Subject: Foam vacuum gripper for palletising robots

Hello,

We supply grippers to builders of palletising robots. They ask for a flat, foam-faced vacuum gripper for sealed cartons, film-wrapped packs and coated boards, whose size and place vary. We expect to sell 100 a year and want to pay under €1,500 each. You are a milling shop with a laser cutter. We can put €2,000 into tooling, and one fitter will assemble it.

It must lift 25 kg when an airtight load covers at least four fifths of the suction openings, at 5 m/s² upward with a safety factor of 2. On the same terms it must lift a 10 kg box of 300 × 200 mm, centred and lengthwise. Labels and tape stand up to 0.5 mm proud. Gripping and letting go may take half a second each. If the air fails, the load should stay on for 5 seconds.

Keep it within 450 × 320 mm and 7 kg. The suction face may lie at most 50 mm below the mounting face, and nothing may rise more than 25 mm above that face. Our adapter plate is 100 mm wide (x) by 120 mm (y), centred on top. Its three M6 screws sit at x, y = −31, 20; 31, 20 and 0, −46 mm from the gripper's centre, with x along the long side.

The robot has 6 bar air at its wrist, with our valves there and 8 mm tube onward. Use no more than 500 NL/min. We need G1/8 connections for supply, release air, vacuum switch and gauge, and a G3/8 one for customers who add a vacuum line.

The halls are dusty, and people work nearby, so stay below 80 dB(A) at 1 m. The worn face must be replaceable, and dust traps cleanable, with the gripper on the robot.

Regards

## Design

**What the face has to hold**

The 25 kg load needs 25 × (9.81 + 5) = 370 N, or 740 N with the factor of 2. The 10 kg box needs 296 N. In both cases some openings suck free air, so leakage sizes this gripper as much as area does.

**Design decisions**

1. **Make the vacuum inside the gripper.** A side-channel blower on a hose moves plenty of air but reaches only about −30 kPa. On the 188 cm² of openings chosen below, that gives 565 N even with all of them covered. Compressed-air ejectors reach −75 kPa, need only the 8 mm tube and leave little volume to empty. I use bought two-stage cartridges, which have non-return flaps and a mesh screen.

2. **240 cells, each with a fixed restrictor.** The cells are 10 mm across, in 13 rows of 18 and 19 by turns, at 20 mm pitch.
   - Ball valves would shut off open cells better. They would also add 240 loose pieces and a thicker plate, against one fitter and the price. A small hole does the job without moving parts.
   - A 0.6 mm hole leaks about 2.7 NL/min at −40 kPa. With 48 cells open that is 130 NL/min.
   - A 0.8 mm hole has 1.78 times the area and would leak 230 NL/min. The ejectors draw only 215 at −40 kPa, so the load case would fail.

3. **Four ejectors.** Each uses 105 NL/min, so four use 420 and five would break the 500 limit.
   - With 192 cells covered I estimate a balance at −56 kPa: 192 × 78.5 mm² × 0.056 N/mm² = 844 N, against 740 needed.
   - Three ejectors would balance near −47 kPa and hold about 710 N, which is too little.
   - Cells of 9 mm would give 684 N at −56 kPa, also too little.
   - The small box covers 130 cells. At an estimated −36 kPa they hold 368 N.

4. **One milled body as chamber and manifold.** A casting needs a pattern that eats into the €2,000, and every bore would still be milled. An extrusion needs a die and two sealed end caps. So the body is milled from 6061-T6 plate, 400 × 280 × 30 mm. The M22 cartridge threads set the height, with 3 mm of metal above them and 5 mm below, or 3.5 mm at the seal groove. A 25 mm body would leave 3 mm for both together.

5. **Hold the plate flat against the air.** The chamber is 370 × 250 mm, so full vacuum can press on the plate with 370 × 250 × 0.075 = 6.9 kN. Held only at its edges, the 4 mm plate would bow about 1.6 mm (0.024·p·b⁴/(E·t³)). Twelve 12 mm posts carry it. Each stands 12.5 mm from the centres of three cells, so it blocks none. The bosses for ports, mounts, air gallery and duct stop 5 mm short of the plate, which keeps the cells under them open.

6. **Lay the cartridges across supply, chamber and exhaust.** They screw in from the right end, 26.7 mm apart. That is half the pitch of the rim screws, and each bore lies 13.35 mm to the side of the nearest one.
   - An 11.8 mm gallery, drilled from the rear, crosses all four necks 33 mm from the end face.
   - O-rings seal on both sides of it, in seats of 18 and 17 mm. The step comes after the gallery, so the inner ring isn't dragged over the gallery's edge.
   - The middle of each cartridge lies open in the chamber, and its tip seals into the duct.

7. **Quieten the exhaust without a filter to clog.** Air blown through felt would soon blind it with dust. Here the air runs along it. The duct is 32 × 180 mm, with 4 mm felt on the floor and 8 mm under a lid in the roof. Between them 32 × 13 mm stays free, and 11 × 4 mm beside the upper felt, 460 mm² in all. At free suction 1,212 NL/min pass, at about 44 m/s. The 20 × 40 mm outlet in the top starts 8 mm beside the adapter plate. The plate screws lie under the foam, so reaching the felt from below would cost a pad. The lid, 28 × 129 × 3 mm, therefore opens from the top, 2 mm beside the adapter plate. A screwed 3 mm cover parts the duct from the vacuum and leaves 2 mm of air space over the restrictors.

8. **Stick the foam on.** A clamping frame would hold only the edges and let air creep from cell to cell behind the foam. A 0.2 mm two-sided PET film seals round each cell, covers the screw heads and peels off with the worn pad. The pad is 10 mm of soft closed-cell EPDM, which yields 25% at 15 kPa. Full vacuum gives 1,414 N on 918 cm² of foam, or 15 kPa, so a flat load sinks in by about 2.5 mm.

9. **Connections.** The inlet block stands on the rear right corner and turns the supply down into the gallery. The other ports open on the flat top, where fittings seal. Unused ports carry plugs or low caps. The M6 mounts have steel wire inserts, because adapters get changed, and their holes are blind so that they can't leak. Load and gripper together pull with (25 + 6.1) × 14.8 × 2 = 921 N. With a centred load one screw sees about 320 N at most. A load 40 mm off centre, with the cells at one end open, adds 740 × 40 / 62 = 480 N. That makes 800 N, or 40 N/mm² in an M6.

**Making, at 100 a year**

- Body: milled from 32 mm plate. The top comes first, then gallery and cartridge bores while the plate is solid, so the long tools don't break into open space. The chamber is cleared last, on a vacuum table. Inside corners have at least 8 mm radius in the chamber and 7 mm in the duct.
- Restrictor plate, duct cover and duct lid: laser-cut 6061-T6 blanks, drilled and countersunk, the lid from above and the others from below. A 3 mm counterbore leaves only about 1 mm for the 0.6 mm drill.
- Inlet block: milled 6061-T6. All aluminium is anodised.
- Foam and film: laminated, then cut in one stroke of a steel-rule die. This is the one shaped tool that I spend money on.
- Felt: cut from self-adhesive sheet, 4 and 8 mm thick.
- Bought: cartridges, O-rings, cord, screws, dowels, inserts, plugs and caps.

**Assembly and service**

1. Wash the parts and blow out every passage. Fit inserts and dowels, then plugs and caps with sealant.
2. Lay in the feed O-ring and screw the inlet block down. Screw on the duct's lid with its felt.
3. Turn the body over. Fit the duct seal, then the cover with its felt.
4. Lay the rim cord in its groove. Set the plate on its two dowels, which are out of line so that it fits one way only. Tighten the 36 screws from the middle outward.
5. Guide the pad on over two stepped pins in opposite corner cells, then draw them out.
6. Grease the cartridge O-rings and screw the cartridges in.
7. Grip a tight plate to seat the adhesive and test for leaks.

The cartridges come out from the right end with a hexagon key, screens included. The restrictors are cleared through the foam. Four screws free the duct's lid, which lifts the upper felt out; the lower one is brushed and vacuumed through the 22 × 110 mm opening. The pad fits either way round.

**Check against the brief**

- 25 kg, four fifths covered: 844 N against 740 N by estimate; to be tested.
- 10 kg on 300 × 200 mm: 368 N against 296 N by estimate; to be tested.
- Labels of 0.5 mm: to be tested. The small box is the worst case: (368 − 148) N on about 480 cm² of foam is 4.6 kPa, which leaves about 0.8 mm of squeeze.
- Grip and release in half a second: to be tested. Emptying the 1.7 L to −40 kPa takes about 0.1 s. The 740 N needs −49 kPa on 192 cells; the time to reach that has to be worked out from the supplier's suction curve. Release takes about 0.3 s if the robot's valve passes 300 NL/min.
- Load stays on for 5 s without air: missed in part. With every cell covered the flaps hold the vacuum, and the time is to be tested. With 48 cells open the load drops in about 0.3 s. The supply valve should be normally open, so that an emergency stop doesn't cut the air. When the air itself fails, the supply also needs an air tank behind a non-return valve, to keep the ejectors holding the load for 5 s. They use 420 × 5 / 60 = 35 NL in that time, so a tank that sinks from 6 to 4 bar needs about 18 L, too much for the gripper. Before release, its place on the robot has to be agreed with the buyer, and the hold at falling pressure is to be tested. The model doesn't have the tank or its non-return valve.
- Plan: met, 400 × 280 mm against 450 × 320, without the supply fitting and its tube. They may reach 50 mm past the body's right end, which is 65 mm from the inlet block's face; this is to be checked when the fitting is chosen.
- Face below mount: met, 44.2 mm against 50. Height above mount: met, 18 mm against 25 as delivered; fittings added in the top ports must be low elbows. That these stay within 25 mm isn't shown: they have to be picked by height, the G3/8 one above all.
- Mass: met by estimate. The sum of the pieces is 6.1 kg against 7; to be weighed.
- Air: met, 420 NL/min at 6 bar against 500.
- Adapter, screws and ports: met. Nothing rises within the plate's 100 × 120 mm, the three M6 sit at the places given, and there are four G1/8 ports and one G3/8.
- Noise: to be tested.
- Pad change and cleaning on the robot: met for pad, screens, restrictors and, through the lid, the duct's felt. How fast dust gathers there is to be tested.
- Price: not costed. Milled plate, fixed restrictors and a single cutting die serve it. Material, machine hours, bought parts and the fitter's time have to be added up against €1,500 before release.
- Tooling: not shown. The die and the stepped pins have to be priced against €2,000.

Two weak spots remain. Plain cardboard lets air through, so expect about half the payload on it. That is a guess: it has to be tested on the buyer's own cartons, and the buyer asked what they must carry. The cartridge bores follow sizes typical of the class and must be checked against the chosen supplier's drawing before the first body is cut.

design.py (build123d, millimetres) builds the pieces and their assembly, and ends with product, the parts list, where each made piece names the folder of its shop programs.

FILE: design.py
"""Foam vacuum area gripper: a milled vacuum chamber over a restrictor plate and a perforated foam pad.
Air from the inlet block on one corner drives four ejector cartridges in the body, which exhaust through a lined duct and the top."""

import math
from collections import namedtuple

from build123d import *


# Threads: major diameter, pitch, tap drill
Thread = namedtuple("Thread", "d pitch drill")
M3 = Thread(3, 0.5, 2.5)
M4 = Thread(4, 0.7, 3.3)
M6 = Thread(6, 1, 5)
M6_STI = Thread(7.3, 1, 6.3)  # holding thread of a DIN 8140 wire insert M6
M22_FINE = Thread(22, 1, 21)
G1_8 = Thread(9.728, 0.907, 8.8)  # ISO 228 G1/8
G1_4 = Thread(13.157, 1.337, 11.8)  # ISO 228 G1/4
G3_8 = Thread(16.662, 1.337, 15.25)  # ISO 228 G3/8
M3_CLEAR, M4_CLEAR = 3.4, 4.5
EDGE = 0.4  # broken edges and lead-ins
THREAD_MOUTH = 0.2  # a port's chamfer runs out this far beyond its thread
CORNER_R = 1  # upright corners are broken too, so that they don't cut

# The stack, from the floor up
LENGTH, WIDTH = 400, 280
FOAM_T, FOAM_INSET = 10, 1
FOAM_SQUEEZE = 4  # the most, on a load's high spots; full vacuum draws a flat load in by 2.5
FILM_T = 0.2  # the foam's adhesive back
PLATE_T = 4
BODY_H = 30
PLATE_Z = FOAM_T + FILM_T
BODY_Z = PLATE_Z + PLATE_T
TOP_Z = BODY_Z + BODY_H

# 240 suction cells in centred rows of 18 and 19, so that a pad fits either way round; 188 cm2 hold 754 N at -40 kPa
CELL_D, CELL_PITCH, CELL_ROWS, CELLS_IN_ROW = 10, 20, 13, (18, 19)
ROWS = [[((i - (count - 1) / 2) * CELL_PITCH, (row - (CELL_ROWS - 1) / 2) * CELL_PITCH) for i in range(count)]
        for row in range(CELL_ROWS) for count in [CELLS_IN_ROW[row % 2]]]
CELLS = [cell for row in ROWS for cell in row]
RESTRICTOR_D = 0.6  # an uncovered cell leaks 2.7 NL/min at -40 kPa
RELIEF_D, RELIEF_DEPTH = 3, 2.3  # counterbore that keeps the restrictor short
DRILL_POINT = 118

# Vacuum chamber, with posts that carry the plate, each midway between three cells
RIM, CHAMBER_DEPTH, CHAMBER_R, BOSS_R = 15, 20, 10, 8
BOSS_Z = 5  # bosses stop short of the plate, so that every cell stays open
POST_D = 12
POSTS = [(-140, 72.5), (-80, 72.5), (0, 72.5), (130, 52.5),
         (120, -7.5), (0, 7.5), (-80, 7.5), (-140, 7.5),
         (-140, -72.5), (-80, -72.5), (0, -87.5), (120, -72.5)]

# Seals of rim and duct: cord squeezed 25% in a groove filled to 80%
CORD_D, GROOVE_W, GROOVE_DEPTH, GROOVE_INSET = 2, 2.6, 1.5, 12

# Plate screws ISO 10642 M4, at 2 N m with a sealing threadlocker
SCREW_INSET, SCREWS_ALONG, SCREWS_ACROSS = 6.5, 8, 6
SCREW_X, SCREW_Y = LENGTH / 2 - SCREW_INSET, WIDTH / 2 - SCREW_INSET
ALONG = [SCREW_X * (2 * i / (SCREWS_ALONG - 1) - 1) for i in range(SCREWS_ALONG)]
ACROSS = [SCREW_Y * (2 * i / (SCREWS_ACROSS - 1) - 1) for i in range(1, SCREWS_ACROSS - 1)]
RIM_SCREWS = ([(x, -SCREW_Y) for x in ALONG] + [(SCREW_X, y) for y in ACROSS]
              + [(-x, SCREW_Y) for x in ALONG] + [(-SCREW_X, -y) for y in ACROSS])
PLATE_SCREWS = POSTS + RIM_SCREWS
PLATE_SCREW_L, PLATE_SCREW_HEAD, COUNTERSINK_D = 10, 8.96, 9.2
SCREW_KEY, SCREW_SOCKET, M3_HEAD_D = 2.5, 1.7, 5.5
PLATE_TAP_DEPTH, PLATE_DRILL_DEPTH = 8, 10

# Dowels ISO 2338: pressed into the body, free in what they locate
DOWEL_PRESS, DOWEL_PLAY, DOWEL_PROUD, DOWEL_ROOM, REAM_STOCK = 0.02, 0.15, 3, 1.5, 0.2
PLATE_DOWEL_D, PLATE_DOWEL_L = 4, 10
PLATE_DOWELS = [(-SCREW_X, 0), (SCREW_X, -10)]  # out of line, so that the plate fits one way only
SMALL_DOWEL_D, SMALL_DOWEL_L = 3, 8

# Mounts for the robot's adapter plate
MOUNTS = [(-31, 20), (31, 20), (0, -46)]
MOUNT_BOSS_D, MOUNT_TAP_DEPTH, MOUNT_DRILL_DEPTH = 18, 15, 17  # blind, so they can't leak
INSERT_L, INSERT_SUNK = 12, 1

# Ports ISO 1179-1: each thread starts at the flat top, on which a fitting seals
GAUGE_PORT = (-156, -27)  # G1/8, for a gauge
CAP_X, PORT_Y = 101, -33
AUX_PORT = (151, PORT_Y)  # G3/8, 15 across its core, for a second vacuum line
CAP_PORTS = [(-CAP_X, PORT_Y), (CAP_X, PORT_Y)]  # G1/8: vacuum switch and blow-off
PORT_TAP_DEPTH, PORT_BOSS_D, AUX_BOSS_D = 17, 20, 28
CAP_D, CAP_HEAD, CAP_KEY = 12, 0.8, 4
PLUG_SUNK = 3  # the end ports have headless plugs with parallel threads
CAP_SHANK, SHORT_PLUG_L, LONG_PLUG_L = 7, 8, 10  # caps and plugs are set in thread sealant
GAUGE_PLUG_KEY, GALLERY_PLUG_KEY, AUX_PLUG_KEY = 5, 7, 8

# Exhaust opening; the robot's adapter plate leaves it clear
EXHAUST = (68, -46)
EXHAUST_W, EXHAUST_L = 20, 40

# Four ejector cartridges screw into the right end, at half the pitch of the rim screws and clear of them
CARTRIDGES, CARTRIDGE_Z = 4, 16
CARTRIDGE_PITCH = (ACROSS[1] - ACROSS[0]) / 2
CARTRIDGES_Y = [(i + 0.5) * CARTRIDGE_PITCH for i in range(CARTRIDGES)]

# Their bores, by depth from the end face. The seats step down after the gallery, so that no O-ring rubs over its edge
HEAD_TAP_DEPTH, SHOULDER, SEAT_STEP, SEAT_END, EXHAUST_SEAT = 12.5, 14, 40, 50, 105
RINGS, RINGS_AT = (15.5, 14.5), (19, 44.5)  # bores and places of the head's and the nozzle's O-ring, squeezed 20%
RING_CORD, RING_STRETCH, RING_GLAND, RING_GROOVE_W, SPOOL_PLAY = 1.5, 0.1, 1.2, 2.1, 0.1
GROOVE_ROOTS = [ring + RING_STRETCH for ring in RINGS]
SEATS = [root + 2 * RING_GLAND for root in GROOVE_ROOTS]
RAMP_ANGLE, RAMP_RISE = 20, 0.5  # ISO 3601-2 lead-ins, whose mouths are 0.4 wider than the rings
RAMP_L = RAMP_RISE / math.tan(math.radians(RAMP_ANGLE))
RAMPS = list(zip(SEATS, (SHOULDER, SEAT_STEP)))
WAY_D, OUTLET_D = 16.8, 12.5
EXHAUST_RING, FACE_CORD, EXHAUST_GLAND = 11.5, 2, 1.6  # stretched onto the cartridge's spigot, and squeezed 20% endwise

CARTRIDGE_L, HEAD_L, HEAD_RELIEF_D, HEAD_KEY, HEAD_SOCKET = 110, 9, 20.5, 10, 8
SPIGOT_D, SPIGOT_LEAD = 12, 0.7  # it finds the outlet once thread and seats guide the cartridge
NECK_D, NECK, CROSS_HOLE_D = 12, (26, 39), 4
SCREEN_D, SCREEN_T, SCREEN_SPAN, SCREEN_LAP, WAIST_D = 16, 0.25, (47.5, 102), 2.5, 14
FEED_BORE, JET_D, JET_AT, JET_MOUTH_D, JET_END = 5, 1.3, 49, 1.9, 54
STAGE_ROOM_D, STAGE_ROOM_L, STAGES_AT, NOZZLE_D = 12, 14, (59, 77), 6.4
DIFFUSERS = [[(5, 56), (3.2, 59), (3.2, 67), (4.6, 82)], [(9, 84), (6.4, 87), (6.4, 95), (9.6, CARTRIDGE_L)]]  # bore and depth
WINDOW_W, WINDOW_L = 7, 10
FLAP_T, FLAP_L, FLAP_SPINE, FLAP_GAP, FLAP_LIFT = 0.5, 13, 3, 6, 12

# Air gallery, drilled from the rear across the cartridges' necks and plugged
GALLERY_AT, GALLERY_TAP_DEPTH, GALLERY_BOSS_L, GALLERY_BOSS_FRONT = 33, 15, 48, -3
GALLERY_X = LENGTH / 2 - GALLERY_AT

# Exhaust duct. The air runs along the felt and not through it, so dust can't blind it
DUCT = (66, CARTRIDGES_Y[0])
DUCT_W, DUCT_L, DUCT_R, DUCT_ROOF, DUCT_WALL, DUCT_GROOVE = 32, 180, 7, 4, 14, 3.3
FELT_L, FELT_T, FELT_PLAY = 126, 4, 0.5
FELT_AT = (DUCT[0], DUCT[1] + (DUCT_L - FELT_L) / 2 - FELT_PLAY)

# The duct's cover fits either way round; its screws, ISO 10642 M3, stand clear of the outlets, at 0.8 N m with threadlocker
COVER_W, COVER_L, COVER_T, COVER_INSET = DUCT_W + 2 * DUCT_WALL, DUCT_L + 2 * DUCT_WALL, 3, 5
COVER_SCREWS = [(side * (COVER_W / 2 - COVER_INSET), side * step * CARTRIDGE_PITCH) for side in (-1, 1) for step in (-3.5, -1.5, 1.5, 3.5)]
COVER_DOWELS = [(0, side * (COVER_L / 2 - COVER_INSET)) for side in (-1, 1)]
COVER_SCREW_L, COVER_SCREW_HEAD, COVER_SCREW_KEY, COVER_COUNTERSINK_D = 8, 6.72, 2, 6.9
COVER_TAP_DEPTH, COVER_DRILL_DEPTH = 6.5, 8

# The duct's lid opens from the top, clear of the robot's adapter plate, so that the felt can be cleaned. It is as thick as the
# cover, has the same screws, and fits either way round
LID_W, LID_L, LID_OPENING_W, LID_OPENING_L = 28, 129, 22, 110
LID_SCREWS = [(sx * (LID_W / 2 - COVER_INSET), sy * (LID_L / 2 - COVER_INSET)) for sx in (-1, 1) for sy in (-1, 1)]

# Inlet block
BLOCK_AT = (156, 94)
BLOCK_L, BLOCK_W, BLOCK_H = 58, 38, 18
BLOCK_SCREW_INSET, COUNTERBORE_D, COUNTERBORE_DEPTH = 4, 6, 3.5
BLOCK_SCREWS = [(sx * (BLOCK_L / 2 - BLOCK_SCREW_INSET), sy * (BLOCK_W / 2 - BLOCK_SCREW_INSET))
                for sx, sy in ((-1, -1), (1, -1), (1, 1), (-1, 1))]
BLOCK_SCREW_L, BLOCK_TAP_DEPTH, BLOCK_DRILL_DEPTH = 20, 6.5, 7.5  # at 0.8 N m with threadlocker
BLOCK_DOWEL_SPAN, BLOCK_DOWEL_Y, BLOCK_DOWEL_DEPTH = 36, -14, 4  # both at the front, so that the block fits one way only
BLOCK_DOWELS = [(side * BLOCK_DOWEL_SPAN / 2, BLOCK_DOWEL_Y) for side in (-1, 1)]
INLET_Z, INLET_TAP_DEPTH, INLET_DRILL_DEPTH = BLOCK_H / 2, 12, 22  # ISO 1179-1 G1/8 on the right face, for a fitting with 8 mm tube
FEED = (GALLERY_X, BLOCK_AT[1])
FEED_D, FEED_RING = 8, 10  # down into the gallery, through an O-ring in the body's top

DOWN = (Align.CENTER, Align.CENTER, Align.MAX)
UP = (Align.CENTER, Align.CENTER, Align.MIN)


def shifted(points, by):
    return [(x + by[0], y + by[1]) for x, y in points]


def from_below(points, z=0):
    """Places on a face that looks down."""
    return [Location((x, y, z), (180, 0, 0)) for x, y in points]


def from_above(points, z):
    return [Location((x, y, z)) for x, y in points]


def point_length(d):
    return d / 2 / math.tan(math.radians(DRILL_POINT / 2))


def sink(d, depth):
    """A flat-bottomed hole at the current places."""
    Cylinder(d / 2, depth, align=DOWN, mode=Mode.SUBTRACT)


def drilled(d, depth):
    """A hole that ends in the drill's point."""
    sink(d, depth)
    with Locations((0, 0, -depth)):
        Cone(0, d / 2, point_length(d), align=DOWN, mode=Mode.SUBTRACT)


def lead_in(d, size=EDGE):
    Cone(d / 2, d / 2 + size, size, align=DOWN, mode=Mode.SUBTRACT)


def tapped(thread, tap_depth, drill_depth):
    sink(thread.d, tap_depth)
    sink(thread.drill, drill_depth)


def port(thread, tap_depth, drill_depth):
    tapped(thread, tap_depth, drill_depth)
    lead_in(thread.d, THREAD_MOUTH)


def dowel_seat(d, length):
    sink(d - DOWEL_PRESS, length - DOWEL_PROUD)
    sink(d - REAM_STOCK, length - DOWEL_PROUD + DOWEL_ROOM)
    lead_in(d - DOWEL_PRESS)


def hexagon(across_flats):
    with BuildSketch() as key:
        RegularPolygon(across_flats / 2, 6, major_radius=False)
    return key.sketch


def rounded(width, length, radius, at=(0, 0), grow=0):
    """A rectangle with round corners, larger by grow on every side."""
    with BuildSketch() as outline:
        with Locations(at):
            RectangleRounded(width + 2 * grow, length + 2 * grow, radius + grow)
    return outline.sketch


def body_outline():
    return rounded(LENGTH, WIDTH, CORNER_R)


def block_outline():
    return rounded(BLOCK_L, BLOCK_W, CORNER_R)


def cover_outline():
    return rounded(COVER_W, COVER_L, BOSS_R)


def chamber_outline(grow=0):
    return rounded(LENGTH - 2 * RIM, WIDTH - 2 * RIM, CHAMBER_R, grow=grow)


def duct_outline(grow=0):
    return rounded(DUCT_W, DUCT_L, DUCT_R, DUCT, grow)


def rim_seal_outline(grow=0):
    return chamber_outline(RIM - GROOVE_INSET + grow)


def duct_seal_outline(grow=0):
    return duct_outline(DUCT_GROOVE + grow)


def groove(outline):
    with BuildSketch() as band:
        add(outline(GROOVE_W / 2))
        add(outline(-GROOVE_W / 2), mode=Mode.SUBTRACT)
    return band.sketch


def deep_outline():
    """Where the chamber has its full depth: round the housings of duct and gallery, and the bosses of mounts and ports."""
    front = DUCT[1] - COVER_L / 2
    with BuildSketch() as deep:
        add(chamber_outline(-BOSS_R))
        add(rounded(COVER_W, WIDTH, BOSS_R, (DUCT[0], front + WIDTH / 2), BOSS_R), mode=Mode.SUBTRACT)
        add(rounded(2 * GALLERY_BOSS_L, WIDTH, BOSS_R, (LENGTH / 2, GALLERY_BOSS_FRONT + WIDTH / 2), BOSS_R), mode=Mode.SUBTRACT)
        for places, diameter in ((MOUNTS, MOUNT_BOSS_D), ([GAUGE_PORT, *CAP_PORTS], PORT_BOSS_D), ([AUX_PORT], AUX_BOSS_D)):
            with Locations(places):
                Circle(diameter / 2 + BOSS_R, mode=Mode.SUBTRACT)
        offset(amount=BOSS_R)  # grown back to size, which rounds every inside corner
    return deep.sketch


def lid_opening(at=(0, 0), grow=0):
    return rounded(LID_OPENING_W, LID_OPENING_L, DUCT_R, at, grow)


def exhaust_outline():
    with BuildSketch() as opening:
        with Locations(EXHAUST):
            SlotOverall(EXHAUST_L, EXHAUST_W, rotation=90)
    return opening.sketch


def make_body():
    with BuildPart() as body:
        extrude(body_outline(), BODY_H)
        extrude(Plane.XY.offset(BODY_H) * exhaust_outline(), -DUCT_ROOF, mode=Mode.SUBTRACT)
        extrude(Plane.XY.offset(BODY_H) * lid_opening(FELT_AT), -DUCT_ROOF, mode=Mode.SUBTRACT)
        chamfer(body.edges().group_by(Axis.Z)[0] + body.edges().group_by(Axis.Z)[-1], EDGE)

        # Chamber, posts and seal groove
        extrude(chamber_outline(), BOSS_Z, mode=Mode.SUBTRACT)
        extrude(deep_outline(), CHAMBER_DEPTH, mode=Mode.SUBTRACT)
        with Locations(POSTS):
            Cylinder(POST_D / 2, CHAMBER_DEPTH, align=UP)
        extrude(groove(rim_seal_outline), GROOVE_DEPTH, mode=Mode.SUBTRACT)
        with Locations(from_below(PLATE_SCREWS)):
            tapped(M4, PLATE_TAP_DEPTH, PLATE_DRILL_DEPTH)
        with Locations(from_below(PLATE_DOWELS)):
            dowel_seat(PLATE_DOWEL_D, PLATE_DOWEL_L)

        # Exhaust duct
        extrude(duct_outline(), BODY_H - DUCT_ROOF, mode=Mode.SUBTRACT)
        extrude(groove(duct_seal_outline), BOSS_Z + GROOVE_DEPTH, mode=Mode.SUBTRACT)
        with Locations(from_below(shifted(COVER_SCREWS, DUCT), BOSS_Z)):
            tapped(M3, COVER_TAP_DEPTH, COVER_DRILL_DEPTH)
        with Locations(from_above(shifted(LID_SCREWS, FELT_AT), BODY_H)):
            sink(M3.d, DUCT_ROOF)  # tapped right through the roof
        with Locations(from_below(shifted(COVER_DOWELS, DUCT), BOSS_Z)):
            dowel_seat(SMALL_DOWEL_D, SMALL_DOWEL_L)

        # Bores of the cartridges and their air gallery
        with Locations([Plane((LENGTH / 2, y, CARTRIDGE_Z), z_dir=(1, 0, 0)) for y in CARTRIDGES_Y]):
            port(M22_FINE, HEAD_TAP_DEPTH, SHOULDER)
            sink(SEATS[0], SEAT_STEP)
            sink(SEATS[1], SEAT_END)
            sink(WAY_D, EXHAUST_SEAT)
            sink(OUTLET_D, LENGTH / 2 - DUCT[0])
            for seat, depth in RAMPS:
                with Locations((0, 0, -depth)):
                    Cone(seat / 2, seat / 2 + RAMP_RISE, RAMP_L, align=DOWN, mode=Mode.SUBTRACT)
        with Locations(Plane((GALLERY_X, WIDTH / 2, CARTRIDGE_Z), z_dir=(0, 1, 0))):
            port(G1_4, GALLERY_TAP_DEPTH, WIDTH / 2 - CARTRIDGES_Y[0])

        # Mounts and ports
        with Locations(from_above(MOUNTS, BODY_H)):
            tapped(M6_STI, MOUNT_TAP_DEPTH, MOUNT_DRILL_DEPTH)
        with Locations(from_above([GAUGE_PORT, *CAP_PORTS], BODY_H)):
            port(G1_8, PORT_TAP_DEPTH, BODY_H - BOSS_Z)
        with Locations(from_above([AUX_PORT], BODY_H)):
            port(G3_8, PORT_TAP_DEPTH, BODY_H - BOSS_Z)

        # Under the inlet block
        with Locations(from_above(shifted(BLOCK_SCREWS, BLOCK_AT), BODY_H)):
            tapped(M3, BLOCK_TAP_DEPTH, BLOCK_DRILL_DEPTH)
        with Locations(from_above(shifted(BLOCK_DOWELS, BLOCK_AT), BODY_H)):
            dowel_seat(SMALL_DOWEL_D, SMALL_DOWEL_L)
        with Locations(from_above([FEED], BODY_H)):
            sink(FEED_D, BODY_H - CARTRIDGE_Z)
            sink(FEED_RING + 2 * FACE_CORD, GROOVE_DEPTH)
            lead_in(FEED_RING + 2 * FACE_CORD, THREAD_MOUTH)
    return body.part


def make_restrictor_plate():
    with BuildPart() as plate:
        extrude(body_outline(), PLATE_T)
        chamfer(plate.edges().filter_by(Plane.XY), EDGE)
        with Locations(from_below(CELLS)):
            drilled(RELIEF_D, RELIEF_DEPTH)
            sink(RESTRICTOR_D, PLATE_T)
        with Locations(from_below(PLATE_SCREWS)):
            CounterSinkHole(M4_CLEAR / 2, COUNTERSINK_D / 2, PLATE_T, counter_sink_angle=90)
        with Locations(from_above(PLATE_DOWELS, PLATE_T)):
            sink(PLATE_DOWEL_D + DOWEL_PLAY, PLATE_T)
            lead_in(PLATE_DOWEL_D + DOWEL_PLAY)
    return plate.part


def pad_pattern():
    with BuildSketch() as pattern:
        Rectangle(LENGTH - 2 * FOAM_INSET, WIDTH - 2 * FOAM_INSET)
        with Locations(CELLS):
            Circle(CELL_D / 2, mode=Mode.SUBTRACT)
    return pattern.sketch


def make_foam_pad():
    with BuildPart() as pad:  # very soft closed-cell EPDM, 130 kg/m3, 25% at 15 kPa; it is airtight without any squeeze
        extrude(pad_pattern(), FOAM_T)
    return pad.part


def make_adhesive_film():
    with BuildPart() as film:  # laminated to the foam sheet and cut with it; it seals the screw heads too
        extrude(pad_pattern(), FILM_T)
    return film.part


def make_duct_cover():
    with BuildPart() as cover:  # parts the exhaust from the vacuum
        extrude(cover_outline(), COVER_T)
        with Locations(from_below(COVER_SCREWS)):
            CounterSinkHole(M3_CLEAR / 2, COVER_COUNTERSINK_D / 2, COVER_T, counter_sink_angle=90)
        with Locations(from_above(COVER_DOWELS, COVER_T)):
            sink(SMALL_DOWEL_D + DOWEL_PLAY, COVER_T)
            lead_in(SMALL_DOWEL_D + DOWEL_PLAY)
    return cover.part


def make_silencer():
    with BuildPart() as felt:  # self-adhesive needle felt on the duct's floor
        extrude(rounded(DUCT_W, FELT_L + 2 * FELT_PLAY, DUCT_R, grow=-FELT_PLAY), FELT_T)
    return felt.part


def make_duct_lid():
    with BuildPart() as lid:
        extrude(rounded(LID_W, LID_L, CORNER_R), COVER_T)
        chamfer(lid.edges().group_by(Axis.Z)[-1], EDGE / 2)
        with Locations(from_above(LID_SCREWS, COVER_T)):
            CounterSinkHole(M3_CLEAR / 2, COVER_COUNTERSINK_D / 2, COVER_T, counter_sink_angle=90)
    return lid.part


def make_lid_silencer():
    with BuildPart() as felt:  # it hangs from the lid through the roof, and comes out with it
        extrude(lid_opening(grow=-FELT_PLAY), DUCT_ROOF + FELT_T)
    return felt.part


def make_inlet_block():
    with BuildPart() as block:
        extrude(block_outline(), BLOCK_H)
        chamfer(block.edges().group_by(Axis.Z)[-1], EDGE / 2)
        with Locations(from_above(BLOCK_SCREWS, BLOCK_H)):
            CounterBoreHole(M3_CLEAR / 2, COUNTERBORE_D / 2, COUNTERBORE_DEPTH, BLOCK_H)

        # Dowel holes and the air's way
        with Locations(from_below(BLOCK_DOWELS)):
            sink(SMALL_DOWEL_D + DOWEL_PLAY, BLOCK_DOWEL_DEPTH)
            lead_in(SMALL_DOWEL_D + DOWEL_PLAY)
        with Locations(from_below([(FEED[0] - BLOCK_AT[0], 0)])):
            sink(FEED_D, INLET_Z)
        with Locations(Plane((BLOCK_L / 2, 0, INLET_Z), z_dir=(1, 0, 0))):
            port(G1_8, INLET_TAP_DEPTH, INLET_DRILL_DEPTH)
            drilled(G1_8.drill, INLET_DRILL_DEPTH)
    return block.part


# Bought parts
def half_section(points):
    """A turned shape's outline from diameters and depths, closed along the axis."""
    return Polygon((0, points[0][1]), *[(d / 2, z) for d, z in points], (0, points[-1][1]), align=None, mode=Mode.PRIVATE)


def make_ejector_cartridge():
    """A Laval jet and two diffusers in line. Each stage draws through two windows, which its flaps shut from inside."""
    head, nozzle = (seat - SPOOL_PLAY for seat in SEATS)
    (start, end), shoulder, seat = SCREEN_SPAN, EXHAUST_SEAT - EXHAUST_GLAND, SCREEN_D - 2 * SCREEN_T
    (near, far), (near_next, far_next) = [(z - STAGE_ROOM_L / 2, z + STAGE_ROOM_L / 2) for z in STAGES_AT]
    first, second = DIFFUSERS
    outside = [(M22_FINE.drill, 0), (M22_FINE.d, M22_FINE.pitch / 2), (M22_FINE.d, HEAD_L), (HEAD_RELIEF_D, HEAD_L + M22_FINE.pitch),
               (HEAD_RELIEF_D, SHOULDER), (head, SHOULDER), (head, NECK[0]), (NECK_D, NECK[0]), (NECK_D, NECK[1]),
               (nozzle, NECK[1]), (nozzle, start), (seat, start), (seat, start + SCREEN_LAP), (WAIST_D, start + SCREEN_LAP),
               (WAIST_D, end - SCREEN_LAP), (seat, end - SCREEN_LAP), (seat, end), (SCREEN_D, end), (SCREEN_D, shoulder),
               (SPIGOT_D, shoulder), (SPIGOT_D, CARTRIDGE_L - 2 * SPIGOT_LEAD), (SPIGOT_D - 2 * SPIGOT_LEAD, CARTRIDGE_L)]
    inside = [(FEED_BORE, GALLERY_AT - CROSS_HOLE_D), (FEED_BORE, JET_AT - FEED_BORE), (JET_D, JET_AT), (JET_MOUTH_D, JET_END),
              (JET_MOUTH_D + 2 * EDGE, JET_END), (NOZZLE_D, near), (STAGE_ROOM_D, near), (STAGE_ROOM_D, far), (NOZZLE_D, far),
              (NOZZLE_D, first[0][1]), *first, (first[-1][0] + 2 * EDGE, first[-1][1]), (NOZZLE_D, near_next),
              (STAGE_ROOM_D, near_next), (STAGE_ROOM_D, far_next), *second]
    with BuildPart() as cartridge:
        with BuildSketch(Plane.XZ):
            add(half_section(outside))
            add(half_section(inside), mode=Mode.SUBTRACT)
            with Locations([(root / 2, z) for root, z in zip(GROOVE_ROOTS, RINGS_AT)]):
                Rectangle(RING_CORD, RING_GROOVE_W, align=(Align.MIN, Align.CENTER), mode=Mode.SUBTRACT)
        revolve(axis=Axis.Z)
        extrude(hexagon(HEAD_KEY), HEAD_SOCKET, mode=Mode.SUBTRACT)
        with Locations((0, 0, GALLERY_AT)):
            Cylinder(CROSS_HOLE_D / 2, 2 * NECK_D, rotation=(0, 90, 0), mode=Mode.SUBTRACT)
        with Locations([(0, side * WAIST_D / 2, z) for z in STAGES_AT for side in (-1, 1)]):
            Box(WINDOW_W, WAIST_D - NOZZLE_D - 2 * EDGE, WINDOW_L, mode=Mode.SUBTRACT)
    return cartridge.part


def make_stage_flap():
    with BuildPart() as flap:  # a curved rubber leaf that lies over one window, held along its root
        with BuildSketch():
            Circle(STAGE_ROOM_D / 2)
            Circle(STAGE_ROOM_D / 2 - FLAP_T, mode=Mode.SUBTRACT)
            Rectangle(STAGE_ROOM_D, FLAP_GAP, align=(Align.MAX, Align.CENTER), mode=Mode.SUBTRACT)
            split(bisect_by=Plane.ZX.offset(FLAP_SPINE / 2))
        extrude(amount=FLAP_L / 2, both=True)
    return flap.part


def make_suction_screen():
    with BuildPart() as screen:
        Cylinder(SCREEN_D / 2, SCREEN_SPAN[1] - SCREEN_SPAN[0], align=UP)
        Hole(SCREEN_D / 2 - SCREEN_T)
    return screen.part


def cord_seal(outline):
    with BuildPart() as cord:
        path = outline().wire()
        with BuildSketch(Plane(path @ 0, z_dir=path % 0)):
            Circle(CORD_D / 2)
        sweep(path=path)
    return cord.part


def make_rim_seal():
    return cord_seal(rim_seal_outline)


def make_duct_seal():
    return cord_seal(duct_seal_outline)


def o_ring(bore, cord):
    with BuildPart() as ring:
        Torus((bore + cord) / 2, cord / 2)
    return ring.part


def make_head_ring():
    return o_ring(RINGS[0], RING_CORD)


def make_nozzle_ring():
    return o_ring(RINGS[1], RING_CORD)


def make_exhaust_ring():
    return o_ring(EXHAUST_RING, FACE_CORD)


def make_feed_ring():
    return o_ring(FEED_RING, FACE_CORD)


def shank(thread, length):
    with BuildPart() as rod:
        Cylinder(thread.d / 2, length, align=DOWN)
        chamfer(rod.edges().group_by(Axis.Z)[0], 0.6 * thread.pitch)
    return rod.part


def make_port_cap():
    with BuildPart() as cap:
        Cylinder(CAP_D / 2, CAP_HEAD, align=UP)
        fillet(cap.edges().group_by(Axis.Z)[-1], EDGE)
        add(shank(G1_8, CAP_SHANK))
        extrude(Plane.XY.offset(CAP_HEAD) * hexagon(CAP_KEY), -CAP_KEY, mode=Mode.SUBTRACT)
    return cap.part


def headless_plug(thread, length, key):
    with BuildPart() as plug:
        Cylinder(thread.d / 2, length, align=DOWN)
        chamfer(plug.edges().filter_by(GeomType.CIRCLE), 0.6 * thread.pitch)
        extrude(hexagon(key), -length / 2, mode=Mode.SUBTRACT)
    return plug.part


def make_gauge_plug():
    return headless_plug(G1_8, SHORT_PLUG_L, GAUGE_PLUG_KEY)


def make_aux_plug():
    return headless_plug(G3_8, LONG_PLUG_L, AUX_PLUG_KEY)


def make_gallery_plug():
    return headless_plug(G1_4, LONG_PLUG_L, GALLERY_PLUG_KEY)


def make_thread_insert():
    with BuildPart() as insert:
        Cylinder(M6_STI.d / 2, INSERT_L, align=DOWN)
        Hole(M6.d / 2)
    return insert.part


def countersunk_screw(thread, length, head, key):
    """ISO 10642."""
    with BuildPart() as screw:
        add(shank(thread, length))
        Cone(thread.d / 2, head / 2, (head - thread.d) / 2, align=DOWN)
        extrude(hexagon(key), -SCREW_SOCKET * key / SCREW_KEY, mode=Mode.SUBTRACT)
    return screw.part


def make_plate_screw():
    return countersunk_screw(M4, PLATE_SCREW_L, PLATE_SCREW_HEAD, SCREW_KEY)


def make_cover_screw():
    return countersunk_screw(M3, COVER_SCREW_L, COVER_SCREW_HEAD, COVER_SCREW_KEY)


def make_lid_screw():
    return countersunk_screw(M3, COVER_SCREW_L, COVER_SCREW_HEAD, COVER_SCREW_KEY)


def make_block_screw():
    with BuildPart() as screw:  # ISO 4762 M3
        Cylinder(M3_HEAD_D / 2, M3.d, align=UP)
        chamfer(screw.edges().group_by(Axis.Z)[-1], M3.d / 10)
        add(shank(M3, BLOCK_SCREW_L))
        extrude(Plane.XY.offset(M3.d) * hexagon(SCREW_KEY), -SCREW_SOCKET, mode=Mode.SUBTRACT)
    return screw.part


def dowel(d, length):
    with BuildPart() as pin:
        Cylinder(d / 2, length, align=UP)
        chamfer(pin.edges().filter_by(GeomType.CIRCLE), d / 10)
    return pin.part


def make_plate_dowel():
    return dowel(PLATE_DOWEL_D, PLATE_DOWEL_L)


def make_block_dowel():
    return dowel(SMALL_DOWEL_D, SMALL_DOWEL_L)


def make_cover_dowel():
    return dowel(SMALL_DOWEL_D, SMALL_DOWEL_L)


def copies(name, count):
    return [f"{name}-{i + 1}" for i in range(count)]


def threaded(thread, male, start, end):
    return {"male": male, "d": thread.d, "pitch": thread.pitch, "from": [0, 0, start], "to": [0, 0, end]}


if __name__ == "__main__":
    on_block = Location((*BLOCK_AT, TOP_Z))
    bore_z, cover_z = BODY_Z + CARTRIDGE_Z, BODY_Z + BOSS_Z - COVER_T
    bores = [Location((LENGTH / 2, y, bore_z), (0, -90, 0)) for y in CARTRIDGES_Y]
    screw_z = PLATE_Z + (COUNTERSINK_D - PLATE_SCREW_HEAD) / 2
    cover_screw_z = cover_z + (COVER_COUNTERSINK_D - COVER_SCREW_HEAD) / 2
    lid_screw_z = TOP_Z + COVER_T - (COVER_COUNTERSINK_D - COVER_SCREW_HEAD) / 2
    plate_screw, cover_screw, block_screw = make_plate_screw(), make_cover_screw(), make_block_screw()
    plate_dowel, cover_dowel, block_dowel = make_plate_dowel(), make_cover_dowel(), make_block_dowel()
    insert, cap, lid_screw = make_thread_insert(), make_port_cap(), make_lid_screw()
    cartridge, flap, screen = make_ejector_cartridge(), make_stage_flap(), make_suction_screen()
    head_ring, nozzle_ring, exhaust_ring = make_head_ring(), make_nozzle_ring(), make_exhaust_ring()

    assembly = Compound(children=[
        Location((0, 0, BODY_Z)) * make_body(),  # Body-1
        Location((0, 0, PLATE_Z)) * make_restrictor_plate(),  # Restrictor plate-1
        Location((0, 0, FOAM_T)) * make_adhesive_film(),  # Adhesive film-1
        Location((0, 0, 0)) * make_foam_pad(),  # Foam pad-1
        Location((0, 0, BODY_Z + GROOVE_DEPTH - CORD_D / 2)) * make_rim_seal(),  # Rim seal-1
        *[place * plate_screw for place in from_below(PLATE_SCREWS, screw_z)],  # Plate screw
        *[place * plate_dowel for place in from_above(PLATE_DOWELS, BODY_Z - DOWEL_PROUD)],  # Plate dowel
        Location((*DUCT, cover_z)) * make_duct_cover(),  # Duct cover-1
        Location((0, 0, BODY_Z + BOSS_Z + GROOVE_DEPTH - CORD_D / 2)) * make_duct_seal(),  # Duct seal-1
        Location((*FELT_AT, BODY_Z + BOSS_Z)) * make_silencer(),  # Silencer-1
        Location((*FELT_AT, TOP_Z)) * make_duct_lid(),  # Duct lid-1
        Location((*FELT_AT, TOP_Z - DUCT_ROOF - FELT_T)) * make_lid_silencer(),  # Lid silencer-1
        *[place * lid_screw for place in from_above(shifted(LID_SCREWS, FELT_AT), lid_screw_z)],  # Lid screw
        *[place * cover_screw for place in from_below(shifted(COVER_SCREWS, DUCT), cover_screw_z)],  # Cover screw
        *[place * cover_dowel for place in from_above(shifted(COVER_DOWELS, DUCT), BODY_Z + BOSS_Z - DOWEL_PROUD)],  # Cover dowel
        *[bore * cartridge for bore in bores],  # Ejector cartridge
        *[bore * Location((0, 0, z), (turn, 0, 0)) * flap for bore in bores for z in STAGES_AT for turn in (180, 0)],  # Stage flap
        *[bore * Location((0, 0, SCREEN_SPAN[0])) * screen for bore in bores],  # Suction screen
        *[bore * Location((0, 0, RINGS_AT[0])) * head_ring for bore in bores],  # Head ring
        *[bore * Location((0, 0, RINGS_AT[1])) * nozzle_ring for bore in bores],  # Nozzle ring
        *[bore * Location((0, 0, EXHAUST_SEAT - EXHAUST_GLAND / 2)) * exhaust_ring for bore in bores],  # Exhaust ring
        Location((GALLERY_X, WIDTH / 2, bore_z), (-90, 0, 0)) * make_gallery_plug(),  # Gallery plug-1
        *[place * insert for place in from_above(MOUNTS, TOP_Z - INSERT_SUNK)],  # Thread insert
        Location((*GAUGE_PORT, TOP_Z - PLUG_SUNK)) * make_gauge_plug(),  # Gauge plug-1
        Location((*AUX_PORT, TOP_Z - PLUG_SUNK)) * make_aux_plug(),  # Aux plug-1
        *[place * cap for place in from_above(CAP_PORTS, TOP_Z)],  # Port cap
        Location((*FEED, TOP_Z - GROOVE_DEPTH / 2)) * make_feed_ring(),  # Feed ring-1
        on_block * make_inlet_block(),  # Inlet block-1
        *[on_block * place * block_dowel for place in from_below(BLOCK_DOWELS, DOWEL_PROUD)],  # Block dowel
        *[on_block * place * block_screw for place in from_above(BLOCK_SCREWS, BLOCK_H - COUNTERBORE_DEPTH)],  # Block screw
    ])

    ALUMINIUM, BLACK = "aluminium 6061-T6", "#2c2c30 anodised aluminium"
    ABOVE, BELOW, LEFT, RIGHT, REAR = [0, 0, 1], [0, 0, -1], [-1, 0, 0], [1, 0, 0], [0, 1, 0]
    EJECTOR = ("two-stage vacuum ejector cartridge M22x1, with non-return flaps and mesh screen, "
               "105 NL/min at 6 bar, suction 198 NL/min, -75 kPa")
    CORD = {"material": "rubber NBR", "finish": "black rubber"}
    STAINLESS = {"material": "stainless steel 304", "finish": "stainless steel"}
    PLUG = {"material": "mild steel S235", "finish": "blackened steel"}
    inlet = [BLOCK_AT[0] + BLOCK_L / 2 - 2, BLOCK_AT[1], TOP_Z + INLET_Z]
    outlet = [*EXHAUST, TOP_Z - 2]
    cell = [*CELLS[0], FOAM_T / 2]
    root_z = bore_z + math.sqrt(STAGE_ROOM_D ** 2 - FLAP_SPINE ** 2) / 2
    flaps = [{"name": name, "type": "hinge", "on": "housing", "moves": name, "range": [0, FLAP_LIFT], "holds_by": "load",
              "at": [LENGTH / 2 - z, y + side * FLAP_SPINE / 2, root_z], "axis": [-side, 0, 0]}
             for n, y in enumerate(CARTRIDGES_Y, 1) for stage, z in enumerate(STAGES_AT, 1) for side in (-1, 1)
             for name in [f"ejector {n} stage {stage} {'front' if side < 0 else 'rear'} flap"]]
    leaves, per_cartridge = copies("Stage flap", len(flaps)), len(flaps) // CARTRIDGES

    def lifted(angle, stage="stage"):
        return {hinge["name"]: angle for hinge in flaps if stage in hinge["name"]}

    product = {
        "name": "Foam vacuum area gripper",
        "yearly": 100,
        "pieces": {
            "Body": {"folder": "body", "material": ALUMINIUM, "finish": BLACK},
            "Restrictor plate": {"folder": "restrictor_plate", "material": ALUMINIUM, "finish": BLACK},
            "Adhesive film": {"folder": "adhesive_film", "material": "PET", "finish": "black plastic"},  # a PET carrier with adhesive on both sides
            "Foam pad": {"folder": "foam_pad", "material": "foam", "finish": "black foam"},  # the foam is closed-cell EPDM
            "Duct cover": {"folder": "duct_cover", "material": ALUMINIUM, "finish": BLACK},
            "Silencer": {"folder": "silencer", "material": "felt", "finish": "black felt"},
            "Duct lid": {"folder": "duct_lid", "material": ALUMINIUM, "finish": BLACK},
            "Lid silencer": {"folder": "lid_silencer", "material": "felt", "finish": "black felt"},
            "Inlet block": {"folder": "inlet_block", "material": ALUMINIUM, "finish": BLACK},
            "Ejector cartridge": {"bought": EJECTOR, "material": "PA6-GF30", "finish": "black plastic", "grams": 21,
                                  "threads": [threaded(M22_FINE, True, 0, HEAD_L)]},
            "Stage flap": {"bought": EJECTOR, "material": "rubber NBR", "finish": "black rubber", "grams": 0.1},
            "Suction screen": {"bought": EJECTOR, **STAINLESS, "grams": 1.5},
            "Rim seal": {"bought": "O-ring cord 2 mm, NBR 70, spliced to a ring", **CORD, "grams": 5},
            "Duct seal": {"bought": "O-ring 135 x 2, NBR 70", **CORD, "grams": 1.7},
            **{f"{name} ring": {"bought": f"ORING {bore}x{cord}", "material": "rubber NBR"} for name, bore, cord in (
                ("Head", RINGS[0], RING_CORD), ("Nozzle", RINGS[1], RING_CORD), ("Exhaust", EXHAUST_RING, FACE_CORD), ("Feed", FEED_RING, FACE_CORD))},
            "Plate screw": {"bought": f"ISO10642 M4x{PLATE_SCREW_L}", **STAINLESS},
            "Cover screw": {"bought": f"ISO10642 M3x{COVER_SCREW_L}", **STAINLESS},
            "Lid screw": {"bought": f"ISO10642 M3x{COVER_SCREW_L}", **STAINLESS},
            "Block screw": {"bought": f"ISO4762 M3x{BLOCK_SCREW_L}", "finish": "blackened steel"},
            "Plate dowel": {"bought": f"ISO2338 {PLATE_DOWEL_D}x{PLATE_DOWEL_L}"},
            "Cover dowel": {"bought": f"ISO2338 {SMALL_DOWEL_D}x{SMALL_DOWEL_L}"},
            "Block dowel": {"bought": f"ISO2338 {SMALL_DOWEL_D}x{SMALL_DOWEL_L}"},
            "Thread insert": {"bought": "wire thread insert DIN 8140 M6 x 12, stainless, dry-film coated", "material": "stainless steel 304",
                              "finish": "blackened steel", "grams": 0.8,
                              "threads": [threaded(M6_STI, True, 0, -INSERT_L), threaded(M6, False, 0, -INSERT_L)]},
            "Gauge plug": {"bought": "headless screw plug G1/8, steel, hexagon socket 5, with thread sealant", **PLUG, "grams": 3.6,
                           "threads": [threaded(G1_8, True, 0, -SHORT_PLUG_L)]},
            "Aux plug": {"bought": "headless screw plug G3/8, steel, hexagon socket 8, with thread sealant", **PLUG, "grams": 13.6,
                         "threads": [threaded(G3_8, True, 0, -LONG_PLUG_L)]},
            "Gallery plug": {"bought": "taper screw plug DIN906 R1/4, steel, hexagon socket 7", **PLUG, "grams": 8.1,
                             "threads": [{**threaded(G1_4, True, 0, -LONG_PLUG_L), "taper": "1:16"}]},
            "Port cap": {"bought": "low-head blanking plug G1/8, blue polyamide, hexagon socket 4, with thread sealant", "material": "PA6",
                         "finish": "#0a9ff0 plastic", "grams": 0.7, "threads": [threaded(G1_8, True, 0, -CAP_SHANK)]},
        },
        "bodies": {"housing": [], "pad": ["Foam pad-1"], **{hinge["moves"]: [leaf] for hinge, leaf in zip(flaps, leaves)}},
        "joins": [["Adhesive film-1", "Restrictor plate-1", "glue"], ["Foam pad-1", "Adhesive film-1", "glue"],
                  ["Silencer-1", "Duct cover-1", "glue"], ["Lid silencer-1", "Duct lid-1", "glue"],
                  *[[pin, "Body-1", "press"] for name in ("Plate dowel", "Cover dowel", "Block dowel") for pin in copies(name, 2)]],
        "joints": [{"name": "foam squeeze", "type": "slide", "on": "housing", "moves": "pad",
                    "at": [0, WIDTH / 2 - FOAM_INSET, FOAM_T / 2], "axis": ABOVE,
                    "range": [0, FOAM_SQUEEZE], "flexes": "Foam pad-1", "holds_by": "load"},
                   *flaps],
        # Supply: air at 6 bar, 420 NL/min, into the block's inlet. The ejectors draw 792 NL/min free, about 620 at -20 kPa and
        # 215 at -40 kPa, and reach -40 kPa in 0.1 s. On a tight load they hold 1410 N at -75 kPa with every cell covered,
        # 840 N at -56 kPa with four fifths covered, and 370 N at -36 kPa on a box of 300 x 200.
        # Both stages have flaps, so a tight load over every cell stays on when the air fails. To let go, air into the right
        # cap's port fills the chamber in 0.3 s. The valves and the vacuum switch belong to the robot; the gripper has no motor, board or cable.
        "tools": [{"on": "Foam pad-1", "at": [0, 0, 0], "payload_kg": 25}],  # with four fifths of the cells covered, 5 m/s2 and a safety factor of 2
        "order": [
            {"put": ["Body-1"]},
            {"put": copies("Thread insert", len(MOUNTS)), "from": ABOVE, "travel": 20},
            {"put": copies("Block dowel", 2), "from": ABOVE, "travel": 15},
            {"put": copies("Plate dowel", 2) + copies("Cover dowel", 2), "from": BELOW, "travel": 20},
            {"put": ["Gallery plug-1"], "from": REAR, "travel": 20},
            {"put": ["Gauge plug-1", "Aux plug-1"], "from": ABOVE, "travel": 20},
            {"put": copies("Port cap", 2), "from": ABOVE, "travel": 15},
            {"put": ["Feed ring-1"], "from": ABOVE, "travel": 10},
            {"put": ["Inlet block-1"], "from": ABOVE, "travel": 20},
            {"put": copies("Block screw", 4), "from": ABOVE, "travel": 30},
            {"group": "lid", "steps": [{"put": ["Duct lid-1"]}, {"put": ["Lid silencer-1"], "from": BELOW, "travel": 10}]},
            {"put": ["@lid"], "from": ABOVE, "travel": 20},
            {"put": copies("Lid screw", len(LID_SCREWS)), "from": ABOVE, "travel": 20},
            {"put": ["Duct seal-1"], "from": BELOW, "travel": 15},
            {"group": "cover", "steps": [{"put": ["Duct cover-1"]}, {"put": ["Silencer-1"], "from": ABOVE, "travel": 10}]},
            {"put": ["@cover"], "from": BELOW, "travel": 20},
            {"put": copies("Cover screw", len(COVER_SCREWS)), "from": BELOW, "travel": 20},
            {"put": ["Rim seal-1"], "from": BELOW, "travel": 10},
            {"put": ["Restrictor plate-1"], "from": BELOW, "travel": 20},
            {"put": copies("Plate screw", len(PLATE_SCREWS)), "from": BELOW, "travel": 20},
            # The laminated pad is guided on by two stepped pins, which stand in the counterbores of opposite corner cells and are then drawn out
            {"group": "pad", "steps": [{"put": ["Foam pad-1"]}, {"put": ["Adhesive film-1"], "from": ABOVE, "travel": 10}]},
            {"put": ["@pad"], "from": BELOW, "travel": 20},
            *[step for n in range(1, CARTRIDGES + 1) for step in (  # from outside, with greased rings, onto the shoulder at 3 N m
                {"group": f"ejector {n}", "steps": [
                    {"put": [f"Ejector cartridge-{n}", f"Suction screen-{n}", *leaves[(n - 1) * per_cartridge:n * per_cartridge]]},
                    {"put": [f"Head ring-{n}"], "from": LEFT, "travel": 105},
                    {"put": [f"Nozzle ring-{n}"], "from": LEFT, "travel": 80},
                    {"put": [f"Exhaust ring-{n}"], "from": LEFT, "travel": 20}]},
                {"put": [f"@ejector {n}"], "from": RIGHT, "travel": 125})],
        ],
        "show": [
            {"move": {"foam squeeze": FOAM_SQUEEZE / 4}, "seconds": 1},  # the foam meets the load
            {"move": lifted(FLAP_LIFT), "seconds": 1},  # air on: both stages draw
            {"move": {"foam squeeze": FOAM_SQUEEZE, **lifted(0, "stage 2")}, "seconds": 1.5},  # the vacuum deepens and pulls the load in
            {"move": lifted(0, "stage 1"), "seconds": 1.5},  # air off: the flaps keep the vacuum
            {"move": {"foam squeeze": 0}, "seconds": 1},  # blow-off: the load is let go
        ],
        "part_of": "palletising robot",
        "stands": False,
        "mounted": copies("Thread insert", len(MOUNTS)),
        # 25 kg at 5 m/s2 upward. The load hangs by the vacuum in the cells, so the foam and its glue are never pulled;
        # the plate takes it
        "carries": [{"on": ["Restrictor plate-1"], "newtons": 370}],
        "spec": {
            "size": [LENGTH, WIDTH, TOP_Z + BLOCK_H],
            "grams": 6100,
            "mates": [["Inlet block-1", "G1/8"], ["Body-1", "G1/8"], ["Body-1", "G3/8"], ["Thread insert-1", "M6"]],
            "flows": [
                {"of": "air", "bar": 6, "in": inlet, "out": outlet, "bore": JET_D},
                {"of": "air", "bar": -0.75, "in": cell, "out": outlet, "bore": RESTRICTOR_D,
                 "open": lifted(FLAP_LIFT), "shut": lifted(0)},
            ],
        },
    }
